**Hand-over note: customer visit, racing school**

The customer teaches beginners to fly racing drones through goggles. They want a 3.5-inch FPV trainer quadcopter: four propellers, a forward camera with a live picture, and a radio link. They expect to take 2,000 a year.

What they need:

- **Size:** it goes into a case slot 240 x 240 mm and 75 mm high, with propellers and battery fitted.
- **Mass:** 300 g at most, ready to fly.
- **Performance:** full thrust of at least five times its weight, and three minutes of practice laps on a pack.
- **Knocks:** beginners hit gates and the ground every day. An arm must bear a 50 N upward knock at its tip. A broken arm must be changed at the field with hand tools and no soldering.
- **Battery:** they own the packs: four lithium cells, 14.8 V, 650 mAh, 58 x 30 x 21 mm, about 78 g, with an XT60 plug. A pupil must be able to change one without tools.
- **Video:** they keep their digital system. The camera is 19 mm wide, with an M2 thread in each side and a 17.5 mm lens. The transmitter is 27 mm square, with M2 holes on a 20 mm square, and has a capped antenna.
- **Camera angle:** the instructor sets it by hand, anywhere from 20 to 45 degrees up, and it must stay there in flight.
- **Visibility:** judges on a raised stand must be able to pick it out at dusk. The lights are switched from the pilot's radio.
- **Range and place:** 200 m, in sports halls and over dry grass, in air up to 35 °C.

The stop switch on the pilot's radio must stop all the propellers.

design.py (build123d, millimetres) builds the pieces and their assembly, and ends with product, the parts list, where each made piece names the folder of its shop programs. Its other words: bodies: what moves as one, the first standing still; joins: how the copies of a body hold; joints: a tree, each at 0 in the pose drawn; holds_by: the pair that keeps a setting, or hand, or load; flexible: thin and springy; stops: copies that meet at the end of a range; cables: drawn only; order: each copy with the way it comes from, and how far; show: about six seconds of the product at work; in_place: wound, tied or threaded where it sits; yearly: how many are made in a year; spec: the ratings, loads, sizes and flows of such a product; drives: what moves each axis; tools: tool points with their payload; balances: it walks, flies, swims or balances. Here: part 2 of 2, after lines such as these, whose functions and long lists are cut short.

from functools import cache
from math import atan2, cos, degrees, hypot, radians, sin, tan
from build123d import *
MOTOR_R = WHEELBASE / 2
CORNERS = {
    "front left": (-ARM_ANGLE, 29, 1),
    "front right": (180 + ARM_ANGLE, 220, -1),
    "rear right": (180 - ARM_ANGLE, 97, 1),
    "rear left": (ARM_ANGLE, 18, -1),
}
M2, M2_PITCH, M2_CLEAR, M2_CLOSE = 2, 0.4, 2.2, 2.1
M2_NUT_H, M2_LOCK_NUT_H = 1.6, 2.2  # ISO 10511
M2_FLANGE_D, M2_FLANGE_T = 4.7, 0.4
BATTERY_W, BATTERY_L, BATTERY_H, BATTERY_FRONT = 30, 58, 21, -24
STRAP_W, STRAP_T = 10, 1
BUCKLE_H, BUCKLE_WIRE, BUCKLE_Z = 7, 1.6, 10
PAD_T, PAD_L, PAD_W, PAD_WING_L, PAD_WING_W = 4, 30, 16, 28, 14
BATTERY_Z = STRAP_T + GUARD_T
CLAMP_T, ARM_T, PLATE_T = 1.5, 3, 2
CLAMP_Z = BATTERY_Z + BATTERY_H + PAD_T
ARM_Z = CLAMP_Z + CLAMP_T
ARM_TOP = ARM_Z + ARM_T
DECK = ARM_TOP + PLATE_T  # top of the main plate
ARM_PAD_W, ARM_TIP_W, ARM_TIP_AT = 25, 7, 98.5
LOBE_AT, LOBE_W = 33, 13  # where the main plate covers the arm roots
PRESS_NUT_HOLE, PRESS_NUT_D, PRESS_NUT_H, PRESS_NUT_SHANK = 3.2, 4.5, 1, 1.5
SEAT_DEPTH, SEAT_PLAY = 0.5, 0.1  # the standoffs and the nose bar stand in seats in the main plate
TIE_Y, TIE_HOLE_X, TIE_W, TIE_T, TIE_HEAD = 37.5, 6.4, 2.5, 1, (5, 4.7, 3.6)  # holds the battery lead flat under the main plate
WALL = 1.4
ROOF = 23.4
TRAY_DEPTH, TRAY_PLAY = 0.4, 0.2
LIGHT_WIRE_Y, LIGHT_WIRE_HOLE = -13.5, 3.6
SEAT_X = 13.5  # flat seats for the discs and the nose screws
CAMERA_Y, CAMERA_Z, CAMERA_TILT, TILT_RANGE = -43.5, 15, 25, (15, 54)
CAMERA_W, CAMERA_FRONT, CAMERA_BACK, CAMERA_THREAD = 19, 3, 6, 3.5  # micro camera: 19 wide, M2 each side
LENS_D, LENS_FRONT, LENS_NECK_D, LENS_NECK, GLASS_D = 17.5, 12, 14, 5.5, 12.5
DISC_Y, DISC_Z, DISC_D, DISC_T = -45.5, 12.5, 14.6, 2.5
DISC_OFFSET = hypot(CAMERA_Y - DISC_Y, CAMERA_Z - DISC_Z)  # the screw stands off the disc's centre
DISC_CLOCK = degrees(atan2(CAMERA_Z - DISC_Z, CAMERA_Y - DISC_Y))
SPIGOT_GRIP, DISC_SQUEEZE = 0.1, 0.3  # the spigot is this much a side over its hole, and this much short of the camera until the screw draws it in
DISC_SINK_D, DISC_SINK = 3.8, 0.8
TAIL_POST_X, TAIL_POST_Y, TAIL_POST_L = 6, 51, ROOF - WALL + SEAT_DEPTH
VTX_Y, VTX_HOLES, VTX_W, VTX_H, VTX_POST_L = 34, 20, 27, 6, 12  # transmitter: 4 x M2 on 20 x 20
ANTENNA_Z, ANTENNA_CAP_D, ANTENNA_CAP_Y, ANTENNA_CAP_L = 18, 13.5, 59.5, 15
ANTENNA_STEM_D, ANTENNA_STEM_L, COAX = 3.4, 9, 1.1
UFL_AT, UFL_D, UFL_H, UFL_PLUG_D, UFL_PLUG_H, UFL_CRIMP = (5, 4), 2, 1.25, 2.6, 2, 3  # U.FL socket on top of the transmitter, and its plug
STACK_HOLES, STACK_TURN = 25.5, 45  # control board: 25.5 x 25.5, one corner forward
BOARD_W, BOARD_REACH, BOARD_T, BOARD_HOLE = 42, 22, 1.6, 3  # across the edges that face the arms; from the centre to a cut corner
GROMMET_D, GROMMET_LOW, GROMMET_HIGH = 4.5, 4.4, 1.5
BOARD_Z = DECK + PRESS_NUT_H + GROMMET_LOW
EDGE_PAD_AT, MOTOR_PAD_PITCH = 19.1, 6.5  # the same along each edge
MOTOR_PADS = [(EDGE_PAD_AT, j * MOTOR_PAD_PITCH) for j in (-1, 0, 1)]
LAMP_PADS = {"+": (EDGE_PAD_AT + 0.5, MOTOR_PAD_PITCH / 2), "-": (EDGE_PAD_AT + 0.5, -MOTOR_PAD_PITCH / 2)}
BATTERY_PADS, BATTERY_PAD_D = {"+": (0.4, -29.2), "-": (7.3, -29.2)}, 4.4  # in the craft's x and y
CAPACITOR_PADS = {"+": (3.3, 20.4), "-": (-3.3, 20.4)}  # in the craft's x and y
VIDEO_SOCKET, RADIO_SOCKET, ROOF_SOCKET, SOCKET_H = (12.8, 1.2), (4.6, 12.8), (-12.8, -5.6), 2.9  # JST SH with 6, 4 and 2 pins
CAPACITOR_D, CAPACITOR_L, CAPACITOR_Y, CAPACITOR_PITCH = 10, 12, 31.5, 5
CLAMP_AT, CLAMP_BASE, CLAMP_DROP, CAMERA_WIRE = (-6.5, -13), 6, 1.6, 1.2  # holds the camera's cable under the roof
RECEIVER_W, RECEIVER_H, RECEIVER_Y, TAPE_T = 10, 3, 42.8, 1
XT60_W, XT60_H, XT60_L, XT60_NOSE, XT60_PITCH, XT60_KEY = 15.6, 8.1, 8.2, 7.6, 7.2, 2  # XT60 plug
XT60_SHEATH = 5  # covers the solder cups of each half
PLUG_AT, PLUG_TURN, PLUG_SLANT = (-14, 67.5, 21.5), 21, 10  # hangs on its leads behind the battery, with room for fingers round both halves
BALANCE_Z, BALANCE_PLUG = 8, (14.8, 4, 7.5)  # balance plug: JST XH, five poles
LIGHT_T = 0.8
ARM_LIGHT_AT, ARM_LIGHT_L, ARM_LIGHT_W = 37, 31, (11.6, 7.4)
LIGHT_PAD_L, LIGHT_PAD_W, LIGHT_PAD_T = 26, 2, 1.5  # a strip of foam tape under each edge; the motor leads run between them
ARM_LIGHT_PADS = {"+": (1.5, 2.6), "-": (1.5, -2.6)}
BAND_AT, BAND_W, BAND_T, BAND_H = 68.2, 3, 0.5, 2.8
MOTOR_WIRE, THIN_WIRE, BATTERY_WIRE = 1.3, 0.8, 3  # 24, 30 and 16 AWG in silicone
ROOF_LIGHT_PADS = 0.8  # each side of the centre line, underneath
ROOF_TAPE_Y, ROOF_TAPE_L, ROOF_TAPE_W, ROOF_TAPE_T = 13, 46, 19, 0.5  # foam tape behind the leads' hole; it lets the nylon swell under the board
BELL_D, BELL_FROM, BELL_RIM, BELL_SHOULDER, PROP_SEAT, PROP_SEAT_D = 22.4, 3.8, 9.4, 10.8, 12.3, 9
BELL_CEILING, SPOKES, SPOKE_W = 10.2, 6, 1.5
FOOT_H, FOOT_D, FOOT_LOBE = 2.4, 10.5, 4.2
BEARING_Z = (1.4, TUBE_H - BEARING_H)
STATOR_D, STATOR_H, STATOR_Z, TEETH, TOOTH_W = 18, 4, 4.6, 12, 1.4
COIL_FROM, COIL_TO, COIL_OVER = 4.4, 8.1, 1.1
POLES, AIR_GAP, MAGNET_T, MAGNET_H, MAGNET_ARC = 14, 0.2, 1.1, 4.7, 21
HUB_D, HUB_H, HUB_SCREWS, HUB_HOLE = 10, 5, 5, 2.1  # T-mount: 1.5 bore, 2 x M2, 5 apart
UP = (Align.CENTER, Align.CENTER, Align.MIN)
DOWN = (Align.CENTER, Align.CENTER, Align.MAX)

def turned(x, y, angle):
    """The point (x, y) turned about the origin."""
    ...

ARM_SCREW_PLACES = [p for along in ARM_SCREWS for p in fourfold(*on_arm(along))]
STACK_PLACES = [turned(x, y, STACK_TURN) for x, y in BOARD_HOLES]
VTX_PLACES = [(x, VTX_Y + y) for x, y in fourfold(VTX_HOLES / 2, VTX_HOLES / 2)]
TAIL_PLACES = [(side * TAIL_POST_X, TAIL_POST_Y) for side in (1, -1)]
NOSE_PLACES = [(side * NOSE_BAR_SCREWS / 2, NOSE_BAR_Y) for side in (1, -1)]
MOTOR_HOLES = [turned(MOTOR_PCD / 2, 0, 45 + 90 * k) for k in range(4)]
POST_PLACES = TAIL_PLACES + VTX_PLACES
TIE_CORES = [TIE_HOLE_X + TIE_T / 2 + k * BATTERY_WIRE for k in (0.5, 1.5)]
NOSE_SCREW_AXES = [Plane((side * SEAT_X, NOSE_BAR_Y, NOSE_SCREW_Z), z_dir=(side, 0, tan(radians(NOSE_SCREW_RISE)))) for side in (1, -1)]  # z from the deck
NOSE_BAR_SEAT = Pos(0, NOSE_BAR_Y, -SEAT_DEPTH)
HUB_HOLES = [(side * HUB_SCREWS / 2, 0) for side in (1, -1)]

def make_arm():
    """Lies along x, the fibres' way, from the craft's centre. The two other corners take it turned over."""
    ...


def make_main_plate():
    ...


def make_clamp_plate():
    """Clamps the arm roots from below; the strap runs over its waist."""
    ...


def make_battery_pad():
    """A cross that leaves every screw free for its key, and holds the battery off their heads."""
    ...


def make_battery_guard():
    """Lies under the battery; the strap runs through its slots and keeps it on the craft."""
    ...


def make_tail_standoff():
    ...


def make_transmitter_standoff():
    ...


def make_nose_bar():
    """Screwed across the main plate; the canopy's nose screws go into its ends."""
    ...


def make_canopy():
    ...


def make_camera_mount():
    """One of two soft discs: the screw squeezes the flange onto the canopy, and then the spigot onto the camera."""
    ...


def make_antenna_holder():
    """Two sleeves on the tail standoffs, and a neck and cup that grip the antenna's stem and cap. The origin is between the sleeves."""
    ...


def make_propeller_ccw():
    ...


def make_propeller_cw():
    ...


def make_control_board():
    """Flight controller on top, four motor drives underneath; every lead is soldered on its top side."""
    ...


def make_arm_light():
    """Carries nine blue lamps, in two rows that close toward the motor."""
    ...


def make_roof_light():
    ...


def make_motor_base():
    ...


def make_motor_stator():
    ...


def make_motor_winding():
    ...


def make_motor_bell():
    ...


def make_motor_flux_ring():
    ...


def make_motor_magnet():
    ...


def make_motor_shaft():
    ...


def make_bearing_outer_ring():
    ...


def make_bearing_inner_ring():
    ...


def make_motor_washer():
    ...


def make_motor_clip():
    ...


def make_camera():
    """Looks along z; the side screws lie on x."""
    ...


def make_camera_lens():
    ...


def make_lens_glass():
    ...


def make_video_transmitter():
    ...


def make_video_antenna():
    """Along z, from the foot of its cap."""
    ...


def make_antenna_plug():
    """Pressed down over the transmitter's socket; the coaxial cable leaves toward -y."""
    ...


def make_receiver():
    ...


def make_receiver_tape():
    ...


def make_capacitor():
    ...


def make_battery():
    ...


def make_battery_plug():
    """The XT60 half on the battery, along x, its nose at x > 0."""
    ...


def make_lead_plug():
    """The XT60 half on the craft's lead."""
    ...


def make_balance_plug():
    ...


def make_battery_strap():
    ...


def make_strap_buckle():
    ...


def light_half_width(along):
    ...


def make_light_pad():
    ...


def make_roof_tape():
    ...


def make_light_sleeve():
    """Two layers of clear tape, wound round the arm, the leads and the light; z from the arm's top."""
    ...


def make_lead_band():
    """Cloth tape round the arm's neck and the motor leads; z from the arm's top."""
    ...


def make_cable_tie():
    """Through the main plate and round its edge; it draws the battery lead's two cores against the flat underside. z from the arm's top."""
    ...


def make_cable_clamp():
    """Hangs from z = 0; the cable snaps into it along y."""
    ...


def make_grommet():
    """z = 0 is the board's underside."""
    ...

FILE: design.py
# ================================================================ bought: fasteners
def screw(d, length, head_d, head_h, key):
    with BuildPart() as part:
        Cylinder(head_d / 2, head_h, align=UP)
        fillet(part.edges().sort_by(Axis.Z)[-1], head_h * 0.75)
        Cylinder(d / 2, length, align=DOWN)
        chamfer(part.edges().sort_by(Axis.Z)[0], d * 0.12)
        with BuildSketch(Plane.XY.offset(head_h)):
            RegularPolygon(key / 2, 6, major_radius=False)
        extrude(amount=-head_h * 0.6, mode=Mode.SUBTRACT)
    return part.part


def make_button_screw(length):
    return screw(M2, length, 3.5, 1.3, 1.3)


def make_flanged_screw(length):
    """Its flange spreads the load on the roof's nylon, or spans the mouth of a press nut's hole."""
    with BuildPart() as flanged:
        with Locations((0, 0, M2_FLANGE_T)):
            add(make_button_screw(length + M2_FLANGE_T))
        Cylinder(M2_FLANGE_D / 2, M2_FLANGE_T, align=UP)
    return flanged.part


def make_lock_nut():
    """Its collar holds a nylon insert."""
    with BuildPart() as nut:
        with BuildSketch():
            RegularPolygon(2, 6, major_radius=False)
        extrude(amount=M2_NUT_H)
        Cylinder(1.9, M2_LOCK_NUT_H, align=UP)
        Hole(M2 / 2)
    return nut.part


def make_press_nut():
    """The shank's knurl, 3.4 across, cuts into the plate; it is drawn at the hole's size"""
    with BuildPart() as nut:
        Cylinder(PRESS_NUT_D / 2, PRESS_NUT_H, align=UP)
        Cylinder(PRESS_NUT_HOLE / 2 + 0.02, PRESS_NUT_SHANK, align=DOWN)
        Hole(M2 / 2)
    return nut.part


# ================================================================ places
OVER = Rot(180, 0, 0)
ARMS = [Pos(0, 0, ARM_TOP) * Rot(0, 0, heading) for heading, _, _ in CORNERS.values()]  # x along the arm, z = 0 on its top
MOTORS = [arm * Pos(MOTOR_R, 0, 0) for arm in ARMS]
ROTORS = [Pos(motor.position) * Rot(0, 0, blade_heading) for motor, (_, blade_heading, _) in zip(MOTORS, CORNERS.values())]
PROPELLERS = [rotor * Pos(0, 0, PROP_SEAT) for rotor in ROTORS]
BOARD = Pos(0, 0, BOARD_Z) * Rot(0, 0, STACK_TURN)
CAMERA = Pos(0, CAMERA_Y, DECK + CAMERA_Z) * Rot(90 - CAMERA_TILT, 0, 0)
DISCS = [Plane((side * (SEAT_X - DISC_SQUEEZE), DISC_Y, DECK + DISC_Z), x_dir=(0, *turned(1, 0, DISC_CLOCK)), z_dir=(side, 0, 0)).location for side in (1, -1)]
NOSE_SCREWS = [Pos(0, 0, DECK) * axis.location for axis in NOSE_SCREW_AXES]
VTX_Z = DECK - SEAT_DEPTH + VTX_POST_L
ANTENNA_PLUG = Pos(UFL_AT[0], VTX_Y + UFL_AT[1], VTX_Z + VTX_H)
TRAY_Z = DECK + ROOF - TRAY_DEPTH
ROOF_LIGHT_Z = TRAY_Z + ROOF_TAPE_T
BATTERY_REAR = BATTERY_FRONT + BATTERY_L
PLUG = Pos(PLUG_AT) * Rot(0, 0, -PLUG_TURN) * Rot(0, -PLUG_SLANT, 0)
CABLE_CLAMP = Pos(*CLAMP_AT, DECK + ROOF - WALL)
BALANCE = Pos(6, BATTERY_REAR, BALANCE_Z)
ARM_LIGHTS = [arm * Pos(ARM_LIGHT_AT, 0, LIGHT_PAD_T) for arm in ARMS]
LIGHT_PAD_AT, LIGHT_TAPER = ARM_LIGHT_AT + 0.5 + LIGHT_PAD_L / 2, degrees(atan2(ARM_LIGHT_W[0] - ARM_LIGHT_W[1], 2 * ARM_LIGHT_L))
LIGHT_PADS = [arm * Pos(LIGHT_PAD_AT, side * (light_half_width(LIGHT_PAD_AT) - LIGHT_PAD_W / 2), 0) * Rot(0, 0, -side * LIGHT_TAPER) for arm in ARMS for side in (1, -1)]

if __name__ == "__main__":
    arm, propeller_ccw, propeller_cw = make_arm(), make_propeller_ccw(), make_propeller_cw()
    base, stator, winding, bell, flux_ring = make_motor_base(), make_motor_stator(), make_motor_winding(), make_motor_bell(), make_motor_flux_ring()
    magnet, shaft, washer, clip = make_motor_magnet(), make_motor_shaft(), make_motor_washer(), make_motor_clip()
    outer_ring, inner_ring = make_bearing_outer_ring(), make_bearing_inner_ring()
    arm_light, sleeve, band, grommet, disc = make_arm_light(), make_light_sleeve(), make_lead_band(), make_grommet(), make_camera_mount()
    tail_post, vtx_post, press_nut, light_pad = make_tail_standoff(), make_transmitter_standoff(), make_press_nut(), make_light_pad()
    lock_nut, stack_screw, roof_screw = make_lock_nut(), make_flanged_screw(14), make_flanged_screw(5)
    button_5, button_7, button_8, button_10 = (make_button_screw(length) for length in (5, 7, 8, 10))
    assembly = Compound(children=[
        Pos(0, 0, ARM_TOP) * make_main_plate(),  # Main plate-1
        Pos(0, 0, CLAMP_Z) * make_clamp_plate(),  # Clamp plate-1
        *[place * (Pos(0, 0, -ARM_T) if k % 2 else OVER) * arm for k, place in enumerate(ARMS)],  # Arm
        *[Pos(x, y, DECK) * press_nut for x, y in ARM_SCREW_PLACES + STACK_PLACES],  # Press nut
        *[Pos(x, y, CLAMP_Z) * OVER * button_7 for x, y in ARM_SCREW_PLACES],  # Arm screw
        Pos(0, 0, DECK) * NOSE_BAR_SEAT * make_nose_bar(),  # Nose bar-1
        *[Pos(x, y, DECK - SEAT_DEPTH) * tail_post for x, y in TAIL_PLACES],  # Tail standoff
        *[Pos(x, y, DECK - SEAT_DEPTH) * vtx_post for x, y in VTX_PLACES],  # Transmitter standoff
        *[Pos(x, y, ARM_TOP) * OVER * button_5 for x, y in NOSE_PLACES + POST_PLACES],  # Deck screw
        *[place * base for place in MOTORS],  # Motor base
        *[place * stator for place in MOTORS],  # Motor stator
        *[place * winding for place in MOTORS],  # Motor winding
        *[place * Pos(0, 0, z) * outer_ring for place in MOTORS for z in BEARING_Z],  # Bearing outer ring
        *[place * Pos(0, 0, z) * inner_ring for place in ROTORS for z in BEARING_Z],  # Bearing inner ring
        *[place * shaft for place in ROTORS],  # Motor shaft
        *[place * washer for place in ROTORS],  # Motor washer
        *[place * clip for place in ROTORS],  # Motor clip
        *[place * bell for place in ROTORS],  # Motor bell
        *[place * flux_ring for place in ROTORS],  # Motor flux ring
        *[place * Rot(0, 0, 360 * k / POLES) * magnet for place in ROTORS for k in range(POLES)],  # Motor magnet
        *[place * Pos(x, y, -ARM_T) * OVER * button_5 for place in MOTORS for x, y in MOTOR_HOLES],  # Motor screw
        *[place * propeller_ccw for place in PROPELLERS[::2]],  # Propeller CCW
        *[place * propeller_cw for place in PROPELLERS[1::2]],  # Propeller CW
        *[place * Pos(x, y, HUB_H) * button_7 for place in PROPELLERS for x, y in HUB_HOLES],  # Propeller screw
        *[place * light_pad for place in LIGHT_PADS],  # Light pad
        *[place * arm_light for place in ARM_LIGHTS],  # Arm light
        *[place * sleeve for place in ARMS],  # Light sleeve
        *[place * Pos(BAND_AT, 0, 0) * band for place in ARMS],  # Lead band
        *[Pos(x, y, ARM_TOP) * OVER * stack_screw for x, y in STACK_PLACES],  # Stack screw
        *[Pos(x, y, BOARD_Z + BOARD_T + GROMMET_HIGH) * lock_nut for x, y in STACK_PLACES],  # Lock nut
        *[Pos(x, y, BOARD_Z) * grommet for x, y in STACK_PLACES],  # Grommet
        BOARD * make_control_board(),  # Control board-1
        Pos(0, CAPACITOR_Y, DECK + CAPACITOR_D / 2) * Rot(90, 0, 0) * make_capacitor(),  # Capacitor-1
        Pos(0, RECEIVER_Y, DECK) * make_receiver_tape(),  # Receiver tape-1
        Pos(0, RECEIVER_Y, DECK + TAPE_T) * make_receiver(),  # Receiver-1
        Pos(0, VTX_Y, VTX_Z) * make_video_transmitter(),  # Video transmitter-1
        *[Pos(x, y, VTX_Z + VTX_H) * button_10 for x, y in VTX_PLACES],  # Transmitter screw
        Pos(0, TAIL_POST_Y, DECK) * make_antenna_holder(),  # Antenna holder-1
        Pos(0, ANTENNA_CAP_Y, DECK + ANTENNA_Z) * Rot(-90, 0, 0) * make_video_antenna(),  # Video antenna-1
        ANTENNA_PLUG * make_antenna_plug(),  # Antenna plug-1
        Pos(0, 0, DECK) * make_canopy(),  # Canopy-1
        Pos(0, ROOF_TAPE_Y, TRAY_Z) * make_roof_tape(),  # Roof tape-1
        Pos(0, 0, ROOF_LIGHT_Z) * make_roof_light(),  # Roof light-1
        *[place * button_5 for place in NOSE_SCREWS],  # Nose screw
        *[Pos(x, y, DECK + ROOF) * roof_screw for x, y in TAIL_PLACES],  # Roof screw
        CABLE_CLAMP * make_cable_clamp(),  # Cable clamp-1
        Pos(0, TIE_Y, ARM_TOP) * make_cable_tie(),  # Cable tie-1
        *[place * disc for place in DISCS],  # Camera mount
        *[place * Pos(DISC_OFFSET, 0, DISC_T - DISC_SINK) * button_8 for place in DISCS],  # Camera screw
        CAMERA * make_camera(),  # Camera-1
        CAMERA * make_camera_lens(),  # Camera lens-1
        CAMERA * make_lens_glass(),  # Lens glass-1
        Pos(0, 0, CLAMP_Z - PAD_T) * make_battery_pad(),  # Battery pad-1
        Pos(0, 0, STRAP_T) * make_battery_guard(),  # Battery guard-1
        Pos(0, BATTERY_FRONT, BATTERY_Z) * make_battery(),  # Battery-1
        PLUG * make_battery_plug(),  # Battery plug-1
        BALANCE * make_balance_plug(),  # Balance plug-1
        PLUG * make_lead_plug(),  # Lead plug-1
        Pos(0, 0, 0) * make_battery_strap(),  # Battery strap-1
        Pos(BATTERY_W / 2 + STRAP_T, 0, BUCKLE_Z) * make_strap_buckle(),  # Strap buckle-1
    ])

# ================================================================ product
MOTOR = "brushless outrunner motor 1804, 3500 KV, 12 teeth 14 poles, 16.8 V 16 A, shaft 1.5"
HD_CAMERA = "HD FPV micro camera 19 mm, 3.3 V 0.5 W"
LIPO = "lithium polymer battery 4S 14.8 V 650 mAh 95C with XT60 plug"
PROPELLER = "three-blade propeller 3.5 x 2.5 inch, T-mount 1.5"
STRAP = "hook-and-loop battery strap 10 x 180 with buckle"
LAMINATE = "FR4"


def names(piece, *numbers):
    return [f"{piece}-{n}" for n in numbers]


def each(piece, count, k=0):
    """The k-th run of count copies."""
    return names(piece, *range(k * count + 1, (k + 1) * count + 1))


def tapped(start, end):
    return {"male": False, "d": M2, "pitch": M2_PITCH, "from": list(start), "to": list(end)}


def button_screw(length, finish="blackened steel", head="button head", lock=" with nylon thread lock patch"):
    thread = {"male": True, "d": M2, "pitch": M2_PITCH, "from": [0, 0, 0], "to": [0, 0, -length]}
    return {"bought": f"{head} socket screw M2x{length}{lock}", "material": "steel", "finish": finish, "threads": [thread]}


def motor_piece(material, finish, grams, **more):
    return {"bought": MOTOR, "material": material, "finish": finish, "grams": grams, **more}


def stator_of(k):
    return names("Motor base", k + 1) + names("Motor stator", k + 1) + names("Motor winding", k + 1) + each("Bearing outer ring", 2, k)


def rotor_of(k):
    single = [f"Motor {part}-{k + 1}" for part in ("bell", "flux ring", "shaft", "washer", "clip")]
    return single + each("Bearing inner ring", 2, k) + each("Motor magnet", POLES, k)


def propeller_of(k):
    return f"Propeller {'CW' if k % 2 else 'CCW'}-{k // 2 + 1}"


def at(place, x=0, y=0, z=0):
    return [round(v, 2) for v in (place * Pos(x, y, z)).position]


def way(place, x=0, y=0, z=0):
    return [round(v, 3) for v in ((place * Pos(x, y, z)).position - place.position).normalized()]


def wire(d, colour, *points):
    """A lead through points (place, position, direction), or (place, position, direction, body)."""
    return {"d": d, "finish": f"{colour} rubber", "through": [[body[0] if body else "frame", at(place, *p), way(place, *heading)] for place, p, heading, *body in points]}


# Supply rails
#   VBAT  4S battery, 14.8 V (16.8 full): 3 A in hover, 24 A steady, 60 A for seconds. XT60 (30 A steady, 60 A for seconds), 16 AWG lead, 0.2 mR shunt.
#         Two 2 oz planes carry it to the bridges, and two carry it back.
#         A 330 uF 35 V polymer capacitor and a ceramic one at each half bridge take the ripple; an 18 V suppressor diode clamps spikes.
#         Neither the pack nor this rail has a fuse or a cut-out yet: the processor reads volts and amperes, and warns the pilot.
#         A main fuse must still go into the craft's battery lead before release.
#   +9V   regulator on the control board, 0.1 A: the four gate drivers.
#   +5V   step-down converter on the control board, 1 A, or USB, each through its own diode: receiver and the 3.3 V regulator. A TVS array guards the USB socket.
#   +3V3  regulator on the control board, 0.5 A: processor, gyro and the four drive processors.
# Loads
#   Each motor: its own bridge of six 60 A transistors under the nearest edge of the control board, 15 A peak, by three 24 AWG leads.
#     It has no brake and no encoder; the drive reads back-EMF on the same leads.
#   Lights: VBAT, 0.17 A in all, through a 1 A fuse and one switch transistor, by two 30 AWG leads each; the roof's end in a plug.
#   Transmitter: VBAT, 0.3 A, through a 1 A fuse, and a serial link, by a five-core lead and a six-pin plug; it feeds the camera by the camera's cable.
#   Receiver: +5V and a serial link, by a four-core lead and a four-pin plug.
# Stop: the radio's arm switch, or a lost link, turns all four bridges off; pulling the XT60 isolates the craft.
#   Each drive processor also turns its own bridge off after 0.1 s without a command.
# Leads with several cores are drawn as one cable, and without their small plugs
WORLD = Pos(0, 0, 0)
EDGES = [Pos(0, 0, BOARD_Z + BOARD_T) * Rot(0, 0, heading // 90 * 90 + STACK_TURN) for heading, _, _ in CORNERS.values()]  # x toward each arm, on the board's top
INWARD, UPWARD, FORWARD, REARWARD = (-1, 0, 0), (0, 0, 1), (0, -1, 0), (0, 1, 0)
POLES_OF_SUPPLY = (("+", "red"), ("-", "black"))


def motor_leads(k):
    """Along the arm, under the light, and up onto the pads on the board's top edge."""
    lying = MOTOR_WIRE / 2 + 0.05
    return [
        wire(
            MOTOR_WIRE, "black",
            (MOTORS[k], (-COIL_TO + 1.5, j * MOTOR_WIRE, STATOR_Z - COIL_OVER - lying), (-1, 0, -0.25)),
            (ARMS[k], (BAND_AT, j * MOTOR_WIRE, lying), INWARD),
            (ARMS[k], (ARM_LIGHT_AT + 0.5, j * MOTOR_WIRE, lying), INWARD),
            (ARMS[k], (LOBE_AT - 0.5, 1.4 * j * MOTOR_WIRE, PLATE_T + 2 * lying), (-1, j * 0.35, 1)),
            (EDGES[k], (BOARD_W / 2 + 0.5, y, lying), (-1, j * 0.1, 0)),
            (EDGES[k], (x, y, MOTOR_WIRE / 2), INWARD),
        )
        for j, (x, y) in enumerate(MOTOR_PADS, -1)
    ]


def lamp_leads(k):
    """From the light's top, over the motor leads, and down between them onto their pads."""
    return [
        wire(
            THIN_WIRE, colour,
            (ARM_LIGHTS[k], (*ARM_LIGHT_PADS[pole], LIGHT_T + THIN_WIRE / 2), (-1, 0, 0.1)),
            (EDGES[k], (EDGE_PAD_AT + 7, LAMP_PADS[pole][1], 0.3), (-1, 0, 0.3)),
            (EDGES[k], (*LAMP_PADS[pole], THIN_WIRE / 2), (-1, 0, -0.1)),
        )
        for pole, colour in POLES_OF_SUPPLY
    ]


def battery_lead(pole, colour, side):
    """Arches out of the left side, goes down between the arm roots and under the rear arm to the tie, and hangs free from there to the plug."""
    over, down, along, up, free = {
        "+": [(11, -19, DECK + 14), (25, -3, DECK + 3), (19, 14.5, CLAMP_Z - 3), (12, 25, CLAMP_Z - 1.6), (9.3, 46, ARM_Z - 0.5)],
        "-": [(13.7, -21, DECK + 13.5), (26.5, -5.7, DECK + 2), (23, 12.5, CLAMP_Z - 4), (15.6, 26, CLAMP_Z - 2), (13.1, 51.5, ARM_Z - 1.7)],
    }[pole]
    return wire(
        BATTERY_WIRE, colour,
        (WORLD, (*BATTERY_PADS[pole], BOARD_Z + BOARD_T), (0.3, 0.3, 1)),
        (WORLD, over, (1, 1, -0.05)),
        (WORLD, down, (0.1, 0.4, -1)),
        (WORLD, along, (-0.3, 1, -0.1)),
        (WORLD, up, (-0.95 + side / 20, 1, 0.5 - side / 10)),
        (WORLD, (TIE_CORES[side < 0], TIE_Y, ARM_TOP - BATTERY_WIRE / 2), REARWARD),
        (WORLD, free, (0.15 + 0.13 * side, 1, -0.2)),
        (PLUG, (XT60_NOSE + XT60_L + XT60_SHEATH, -side * XT60_PITCH / 2, 0), INWARD),
    )


def pack_lead(colour, side):
    return wire(
        BATTERY_WIRE, colour,
        (PLUG, (-XT60_L - XT60_SHEATH, -side * XT60_PITCH / 2, 0), INWARD),
        (WORLD, (-38.5 + side, 55.5 - side / 2, BATTERY_Z + 5 + 1.3 * side), (0.55 + 0.35 * side, -1, -0.3 - side / 10)),
        (WORLD, (-8.5 + 2.5 * side, BATTERY_REAR, BATTERY_Z + 10), (0.8, -1, 0)),
    )


def capacitor_lead(pole, colour, side):
    """Its own lead, in sleeving, bent up onto the board's rear corner."""
    return wire(
        THIN_WIRE, colour,
        (WORLD, (side * CAPACITOR_PITCH / 2, CAPACITOR_Y - CAPACITOR_L / 2, DECK + CAPACITOR_D / 2), (0, -1, 1.2)),
        (WORLD, (*CAPACITOR_PADS[pole], BOARD_Z + BOARD_T + THIN_WIRE / 2), (side * 0.3, -1, -0.3)),
    )


def roof_lead(colour, side):
    """Plugged into the control board, red on pin 1, with a loop that lets the canopy be lifted."""
    x, y = ROOF_SOCKET
    return wire(
        THIN_WIRE, colour,
        (BOARD, (x, y - side / 2, BOARD_T + SOCKET_H), UPWARD),
        (WORLD, (-8.5 + side / 2, -6, DECK + 14 + side / 2), REARWARD),
        (WORLD, (-4, -1 - side / 2, DECK + 14 + side / 2), (1, 0, 0)),
        (WORLD, (0, -6, DECK + 14 + side / 2), FORWARD),
        (WORLD, (side * ROOF_LIGHT_PADS, LIGHT_WIRE_Y, ROOF_LIGHT_Z - 3), UPWARD),
        (WORLD, (side * ROOF_LIGHT_PADS, LIGHT_WIRE_Y, ROOF_LIGHT_Z), UPWARD),
    )


def camera_cable():
    """Slack before the clamp for the tilt, and a loop behind it that lets the canopy be lifted."""
    return wire(
        CAMERA_WIRE, "black",
        (CAMERA, (-4, 0, -CAMERA_BACK), (0, 0, -1), "camera"),
        (WORLD, (-7, -26, DECK + 9.5), (0, 1, 0.5)),
        (CABLE_CLAMP, (0, -CLAMP_BASE / 2, -CLAMP_DROP), REARWARD),
        (CABLE_CLAMP, (0, CLAMP_BASE / 2, -CLAMP_DROP), REARWARD),
        (WORLD, (-6.5, 2, DECK + 20), REARWARD),
        (WORLD, (-2.5, 6, DECK + 19.5), (1, 0, -0.1)),
        (WORLD, (1.5, 2, DECK + 19), (0, -1, -0.1)),
        (WORLD, (1.5, -2, DECK + 18.5), (0, -1, -0.1)),
        (WORLD, (5.5, -6, DECK + 18), (1, 0, -0.1)),
        (WORLD, (9.5, -2, DECK + 17), (0, 1, -0.1)),
        (WORLD, (-3, VTX_Y - VTX_W / 2, VTX_Z + VTX_H / 2), REARWARD),
    )


def antenna_cable():
    """Lies in a loop on the transmitter, so that the holder flexes without a pull on the plug."""
    lying = VTX_Z + VTX_H + COAX / 2 + 0.1
    return wire(
        COAX, "black",
        (WORLD, (0, ANTENNA_CAP_Y - ANTENNA_STEM_L, DECK + ANTENNA_Z), FORWARD),
        (WORLD, (0, VTX_Y + VTX_W / 2, lying), FORWARD),
        (WORLD, (-UFL_AT[0], VTX_Y - 2, lying), FORWARD),
        (WORLD, (0, VTX_Y - 2 - UFL_AT[0], lying), (1, 0, 0)),
        (ANTENNA_PLUG, (0, -UFL_CRIMP, UFL_PLUG_H - COAX / 2), REARWARD),
    )


cables = [
    *[lead for k in range(4) for lead in motor_leads(k) + lamp_leads(k)],
    *[lead(pole, colour, side) for lead in (battery_lead, capacitor_lead) for (pole, colour), side in zip(POLES_OF_SUPPLY, (1, -1))],
    *[pack_lead(colour, side) for (_, colour), side in zip(POLES_OF_SUPPLY, (1, -1))],
    wire(1.2, "white", (BALANCE, (BALANCE_PLUG[0] / 2 - 3, BALANCE_PLUG[1], -2), REARWARD), (BALANCE, (-2, 9, -3), INWARD), (BALANCE, (-9, 0, -3), FORWARD)),
    *[roof_lead(colour, side) for (_, colour), side in zip(POLES_OF_SUPPLY, (-1, 1))],
    wire(1.4, "yellow", (BOARD, (*VIDEO_SOCKET, BOARD_T + SOCKET_H), (0.3, 0.3, 1)), (WORLD, (5, VTX_Y - VTX_W / 2, VTX_Z + VTX_H / 2), REARWARD)),
    wire(
        1.2, "white",
        (BOARD, (*RADIO_SOCKET, BOARD_T + SOCKET_H), (0.6, 0.6, 1)),
        (WORLD, (-6.4, 21, VTX_Z - 1.2), (0, 1, -0.3)),
        (WORLD, (-6.4, 35, DECK + 8), (0, 1, -0.1)),
        (WORLD, (-3.5, RECEIVER_Y - 1, DECK + TAPE_T + RECEIVER_H), (0.3, 0.4, -1)),
    ),
    camera_cable(),
    antenna_cable(),
]
ABOVE, BELOW = [0, 0, 1], [0, 0, -1]
CAMERA_PIECES = ["Camera-1", "Camera lens-1", "Lens glass-1"]

product = {
    "name": "3.5-inch FPV trainer quadcopter",
    "yearly": 2000,
    "balances": True,
    "pieces": {
        "Main plate": {"folder": "main_plate", "material": LAMINATE, "finish": "#26272b plastic"},
        "Clamp plate": {"folder": "clamp_plate", "material": LAMINATE, "finish": "#26272b plastic"},
        "Arm": {"folder": "arm", "material": LAMINATE, "finish": "#26272b plastic"},
        "Nose bar": {"folder": "nose_bar", "material": "aluminium 6061-T6", "finish": "black anodised"},
        "Tail standoff": {"folder": "tail_standoff", "material": "aluminium 6061-T6", "finish": "black anodised"},
        "Transmitter standoff": {"folder": "transmitter_standoff", "material": "aluminium 6061-T6", "finish": "black anodised"},
        "Canopy": {"folder": "canopy", "material": "PA6", "finish": "#62666e plastic"},
        "Camera mount": {"folder": "camera_mount", "material": "TPU", "finish": "black plastic"},
        "Antenna holder": {"folder": "antenna_holder", "material": "TPU", "finish": "black plastic"},
        "Battery pad": {"folder": "battery_pad", "material": "rubber", "finish": "black rubber"},
        "Battery guard": {"folder": "battery_guard", "material": LAMINATE, "finish": "#26272b plastic"},
        "Control board": {"folder": "control_board", "material": "FR4", "finish": "black plastic"},
        "Arm light": {"folder": "arm_light", "material": "FR4", "finish": "#28a8ff plastic"},
        "Roof light": {"folder": "roof_light", "material": "FR4", "finish": "#f06a10 plastic"},
        "Propeller CCW": {"bought": f"{PROPELLER}, anticlockwise", "material": "PC", "finish": "#6b6b74 plastic"},
        "Propeller CW": {"bought": f"{PROPELLER}, clockwise", "material": "PC", "finish": "#6b6b74 plastic"},
        "Motor base": motor_piece("aluminium 7075", "black anodised", 1.1, threads=[tapped((x, y, 0), (x, y, FOOT_H)) for x, y in MOTOR_HOLES]),
        "Motor stator": motor_piece("silicon steel", "#3c5a48 paint", 3),
        "Motor winding": motor_piece("copper", "copper", 2.2),
        "Bearing outer ring": motor_piece("bearing steel", "steel", 0.13),
        "Bearing inner ring": motor_piece("bearing steel", "steel", 0.07),
        "Motor shaft": motor_piece("stainless steel", "stainless steel", 0.35),
        "Motor washer": motor_piece("brass", "brass", 0.01),
        "Motor clip": motor_piece("spring steel", "blackened steel", 0.03),
        "Motor bell": motor_piece("aluminium 7075", "#5e2426 paint", 0.9, threads=[tapped((x, y, PROP_SEAT), (x, y, BELL_CEILING)) for x, y in HUB_HOLES]),
        "Motor flux ring": motor_piece("steel", "#202024 paint", 2.05),
        "Motor magnet": motor_piece("neodymium", "nickel", 0.14),
        "Camera": {"bought": HD_CAMERA, "material": "ABS", "finish": "black plastic", "grams": 4, "threads": [tapped((side * CAMERA_W / 2, 0, 0), (side * (CAMERA_W / 2 - CAMERA_THREAD), 0, 0)) for side in (1, -1)]},
        "Camera lens": {"bought": HD_CAMERA, "material": "aluminium", "finish": "#303236 plastic", "grams": 3.5},
        "Lens glass": {"bought": HD_CAMERA, "material": "glass", "finish": "#07080c paint", "grams": 0.5},
        "Video transmitter": {"bought": "HD video transmitter 5.8 GHz, 7 to 26 V 4 W, 20 x 20 holes", "material": "aluminium", "finish": "#3a3c40 paint", "grams": 8},
        "Video antenna": {"bought": "5.8 GHz capped antenna with 45 mm lead", "material": "PC", "finish": "#3a3a3c plastic", "grams": 2.5},
        "Antenna plug": {"bought": "U.FL plug for 1.13 mm coaxial cable", "material": "brass", "finish": "brass", "grams": 0.05},
        "Receiver": {"bought": "2.4 GHz serial radio receiver with ceramic antenna, 5 V 0.3 W", "material": "FR4", "finish": "#1c3a6a plastic", "grams": 0.6},
        "Receiver tape": {"bought": "double-sided foam pad 10 x 10 x 1", "material": "foam", "finish": "black rubber"},
        "Capacitor": {"bought": "polymer electrolytic capacitor 330 uF 35 V, 5 A ripple, 10 x 12", "material": "aluminium", "finish": "black plastic", "grams": 1.4},
        "Battery": {"bought": LIPO, "material": "lithium polymer", "finish": "#d4d7de plastic", "grams": 74},
        "Battery plug": {"bought": LIPO, "material": "PA6", "finish": "yellow plastic", "grams": 3.4},
        "Balance plug": {"bought": LIPO, "material": "PA6", "finish": "white plastic", "grams": 0.4},
        "Lead plug": {"bought": "XT60 plug, 30 A steady, 60 A peak", "material": "PA6", "finish": "yellow plastic", "grams": 3.4},
        "Battery strap": {"bought": STRAP, "material": "fabric", "finish": "black fabric", "grams": 1.2},
        "Strap buckle": {"bought": STRAP, "material": "steel", "finish": "blackened steel", "grams": 0.6},
        "Light pad": {"bought": "double-sided foam tape 2 x 1.5", "material": "foam", "finish": "black rubber"},
        "Roof tape": {"bought": "double-sided acrylic foam tape 19 x 0.5", "material": "foam", "finish": "black rubber", "grams": 0.3},
        "Light sleeve": {"bought": "clear self-adhesive PVC tape 19 mm", "material": "PVC", "finish": "clear", "grams": 0.35, "flexible": True},
        "Lead band": {"bought": "cloth harness tape", "material": "fabric", "finish": "black fabric", "grams": 0.05},
        "Cable tie": {"bought": "cable tie 2.5 x 100, nylon, 80 N", "material": "PA6", "finish": "black plastic", "grams": 0.3, "flexible": True},
        "Cable clamp": {"bought": "self-adhesive miniature cable clamp 6 x 6", "material": "PA6", "finish": "black plastic", "grams": 0.05},
        "Grommet": {"bought": "M2 anti-vibration grommet 4.5 x 7.5 for a 3 mm hole", "material": "silicone", "finish": "#1c3f8a rubber", "grams": 0.1},
        "Press nut": {"bought": "knurled press nut M2 for laminate", "material": "steel", "finish": "blackened steel", "threads": [tapped((0, 0, PRESS_NUT_H), (0, 0, -PRESS_NUT_SHANK))]},
        "Stack screw": button_screw(14, "stainless steel", "flanged button head", lock=""),  # set with a drop of thread lock
        "Lock nut": {"bought": "ISO10511 M2", "finish": "blackened steel"},
        "Arm screw": button_screw(7),
        "Deck screw": button_screw(5),
        "Motor screw": button_screw(5),
        "Transmitter screw": button_screw(10),
        "Roof screw": button_screw(5, head="flanged button head"),
        "Nose screw": button_screw(5, "stainless steel"),
        "Propeller screw": button_screw(7, "stainless steel"),
        "Camera screw": button_screw(8, "stainless steel"),
    },
    "bodies": {
        "frame": ["Main plate-1"],
        **{f"{corner} rotor": rotor_of(k) + [propeller_of(k)] + each("Propeller screw", 2, k) for k, corner in enumerate(CORNERS)},
        "camera": CAMERA_PIECES + each("Camera screw", 2),
    },
    "joins": [
        *[[press_nut, "Main plate-1", "press"] for press_nut in each("Press nut", 12)],
        *[[pad, f"{piece}-{k + 1}", "glue"] for k in range(4) for pad in each("Light pad", 2, k) for piece in ("Arm", "Arm light")],
        *[[f"Light sleeve-{n}", f"{piece}-{n}", "glue"] for n in range(1, 5) for piece in ("Arm", "Arm light")],
        *[[f"Lead band-{n}", f"Arm-{n}", "glue"] for n in range(1, 5)],
        *[["Roof tape-1", held, "glue"] for held in ("Canopy-1", "Roof light-1")],
        ["Receiver tape-1", "Main plate-1", "glue"],
        ["Receiver tape-1", "Receiver-1", "glue"],
        ["Capacitor-1", "Main plate-1", "glue"],  # it lies in a bead of silicone, which isn't drawn
        ["Cable clamp-1", "Canopy-1", "glue"],
        ["Cable tie-1", "Main plate-1", "tie"],
        ["Battery pad-1", "Clamp plate-1", "glue"],
        *[[disc, "Canopy-1", "press"] for disc in each("Camera mount", 2)],
        ["Video antenna-1", "Antenna holder-1", "press"],
        ["Antenna plug-1", "Video transmitter-1", "press"],
        ["Lead plug-1", "Battery plug-1", "press"],  # held by its sprung contacts, and pulled apart by hand
        *[["Battery strap-1", held, "tie"] for held in ("Battery-1", "Battery guard-1", "Clamp plate-1")],  # drawn through the buckle and closed by hook and loop
    ],
    "joints": [
        *[{"name": corner, "type": "hinge", "on": "frame", "moves": f"{corner} rotor", "at": at(motor), "axis": [0, 0, sense]} for (corner, (_, _, sense)), motor in zip(CORNERS.items(), MOTORS)],
        {"name": "camera tilt", "type": "hinge", "on": "frame", "moves": "camera", "at": at(CAMERA), "axis": [-1, 0, 0],
         "range": [angle - CAMERA_TILT for angle in TILT_RANGE], "holds_by": ["Camera mount-1", "Camera-1"]},
    ],
    "stops": [{"joint": "camera tilt", "at": angle - CAMERA_TILT, "between": ["Camera lens-1", "Canopy-1"]} for angle in TILT_RANGE],
    # 3500 rpm/V gives 0.0027 N m/A: 6 A steady, 15 A for seconds. At 33000 rpm the propeller takes 0.033 N m and lifts 4.5 N; in flight it reaches 35000.
    "drives": [{"joint": corner, "by": [f"Motor stator-{n}", f"Motor flux ring-{n}"], "rated": 0.016, "peak": 0.04, "speed": 210000, "brake": False} for n, corner in enumerate(CORNERS, 1)],
    "tools": [{"on": "Lens glass-1", "at": at(CAMERA, z=LENS_FRONT), "payload_kg": 0}],
    "cables": cables,
    "order": [
        {"put": ["Main plate-1"]},
        {"put": each("Press nut", 12), "from": ABOVE, "travel": 10},
        {"put": each("Stack screw", 4), "from": BELOW, "travel": 20},
        *[  # each is set into its seat and screwed at once
            step
            for post, screws in zip(["Nose bar-1", *each("Tail standoff", 2), *each("Transmitter standoff", 4)], [(1, 2), *zip(range(3, 9))])
            for step in ({"put": [post], "from": ABOVE, "travel": 15}, {"put": names("Deck screw", *screws), "from": BELOW, "travel": 10})
        ],

        {"group": "cross", "steps": [  # the screws stand up through the clamp plate, and pilot the arms
            {"put": ["Clamp plate-1"]},
            {"put": each("Arm screw", 8), "from": BELOW, "travel": 15},
            *[{"put": [arm], "from": ABOVE, "travel": 15} for arm in each("Arm", 4)],
        ]},
        {"put": ["@cross"], "from": BELOW, "travel": 15},
        *[{"put": stator_of(k) + rotor_of(k), "from": ABOVE, "travel": 20} for k in range(4)],
        {"put": each("Motor screw", 16), "from": BELOW, "travel": 10},
        {"group": "control", "steps": [{"put": ["Control board-1"]}, {"put": each("Grommet", 4), "from": ABOVE, "travel": 10}]},
        {"put": ["@control"], "from": ABOVE, "travel": 25},
        {"put": each("Lock nut", 4), "from": ABOVE, "travel": 15},
        {"put": ["Cable tie-1"], "in_place": "tied"},
        {"put": ["Capacitor-1"], "from": ABOVE, "travel": 25},
        {"put": each("Light pad", 8), "from": ABOVE, "travel": 15},  # the motor leads are laid between them, and soldered from above
        {"put": each("Arm light", 4), "from": ABOVE, "travel": 15},
        {"put": each("Light sleeve", 4), "in_place": "wound"},
        {"put": each("Lead band", 4), "in_place": "wound"},
        {"put": ["Receiver tape-1"], "from": ABOVE, "travel": 25},
        {"put": ["Receiver-1"], "from": ABOVE, "travel": 25},
        {"put": ["Video transmitter-1"], "from": ABOVE, "travel": 20},
        {"put": each("Transmitter screw", 4), "from": ABOVE, "travel": 15},
        {"put": ["Antenna holder-1"], "from": ABOVE, "travel": 25},
        {"put": ["Video antenna-1"], "from": [0, 1, 0], "travel": 20},
        {"put": ["Antenna plug-1"], "from": ABOVE, "travel": 10},  # it came through the holder on the antenna's lead
        {"group": "canopy", "steps": [
            {"put": ["Canopy-1"]},
            {"put": ["Roof tape-1"], "from": ABOVE, "travel": 15},
            {"put": ["Roof light-1"], "from": ABOVE, "travel": 15},
            {"put": ["Cable clamp-1"], "from": BELOW, "travel": 15},
            {"put": CAMERA_PIECES, "path": [[0, 6, -5], [0, 0, -30]]},
            *[{"put": [f"{piece}-{n}"], "from": [side, 0, 0], "travel": 15} for piece in ("Camera mount", "Camera screw") for n, side in ((1, 1), (2, -1))],
        ]},
        {"put": ["@canopy"], "from": ABOVE, "travel": 40},
        *[{"put": [screw], "from": way(place, z=1), "travel": 10} for screw, place in zip(each("Nose screw", 2), NOSE_SCREWS)],
        {"put": each("Roof screw", 2), "from": ABOVE, "travel": 10},
        {"put": [propeller_of(k) for k in range(4)], "from": ABOVE, "travel": 15},
        {"put": each("Propeller screw", 8), "from": ABOVE, "travel": 10},
        {"put": ["Battery pad-1"], "from": BELOW, "travel": 10},
        {"put": ["Battery-1", "Battery plug-1", "Balance plug-1"], "from": BELOW, "travel": 25},
        {"put": ["Battery guard-1"], "from": BELOW, "travel": 15},
        {"put": ["Battery strap-1", "Strap buckle-1"], "in_place": "tied"},
        {"put": ["Lead plug-1"], "path": [[length * v for v in way(PLUG, *heading)] for length, heading in ((XT60_NOSE + 2, (1, 0)), (40, (0, 1)))]},  # its lead is soldered into the control board before that goes in, and it is only plugged here
    ],
    "show": [
        {"light": True, "seconds": 0.5},
        {"move": {"camera tilt": TILT_RANGE[1] - CAMERA_TILT}, "seconds": 0.8},
        {"move": {"camera tilt": 0}, "seconds": 0.7},
        {"move": {corner: 720 for corner in CORNERS}, "seconds": 1.5},
        {"move": {corner: 4320 for corner in CORNERS}, "seconds": 2.5, "steady": True},
    ],
    "spec": {"grams": 242, "volts": 14.8, "loads": [{"on": "Arm-1", "newtons": 50, "way": ABOVE, "at": at(ARMS[0], ARM_TIP_AT - 1.5, 0, -ARM_T)}]},
}
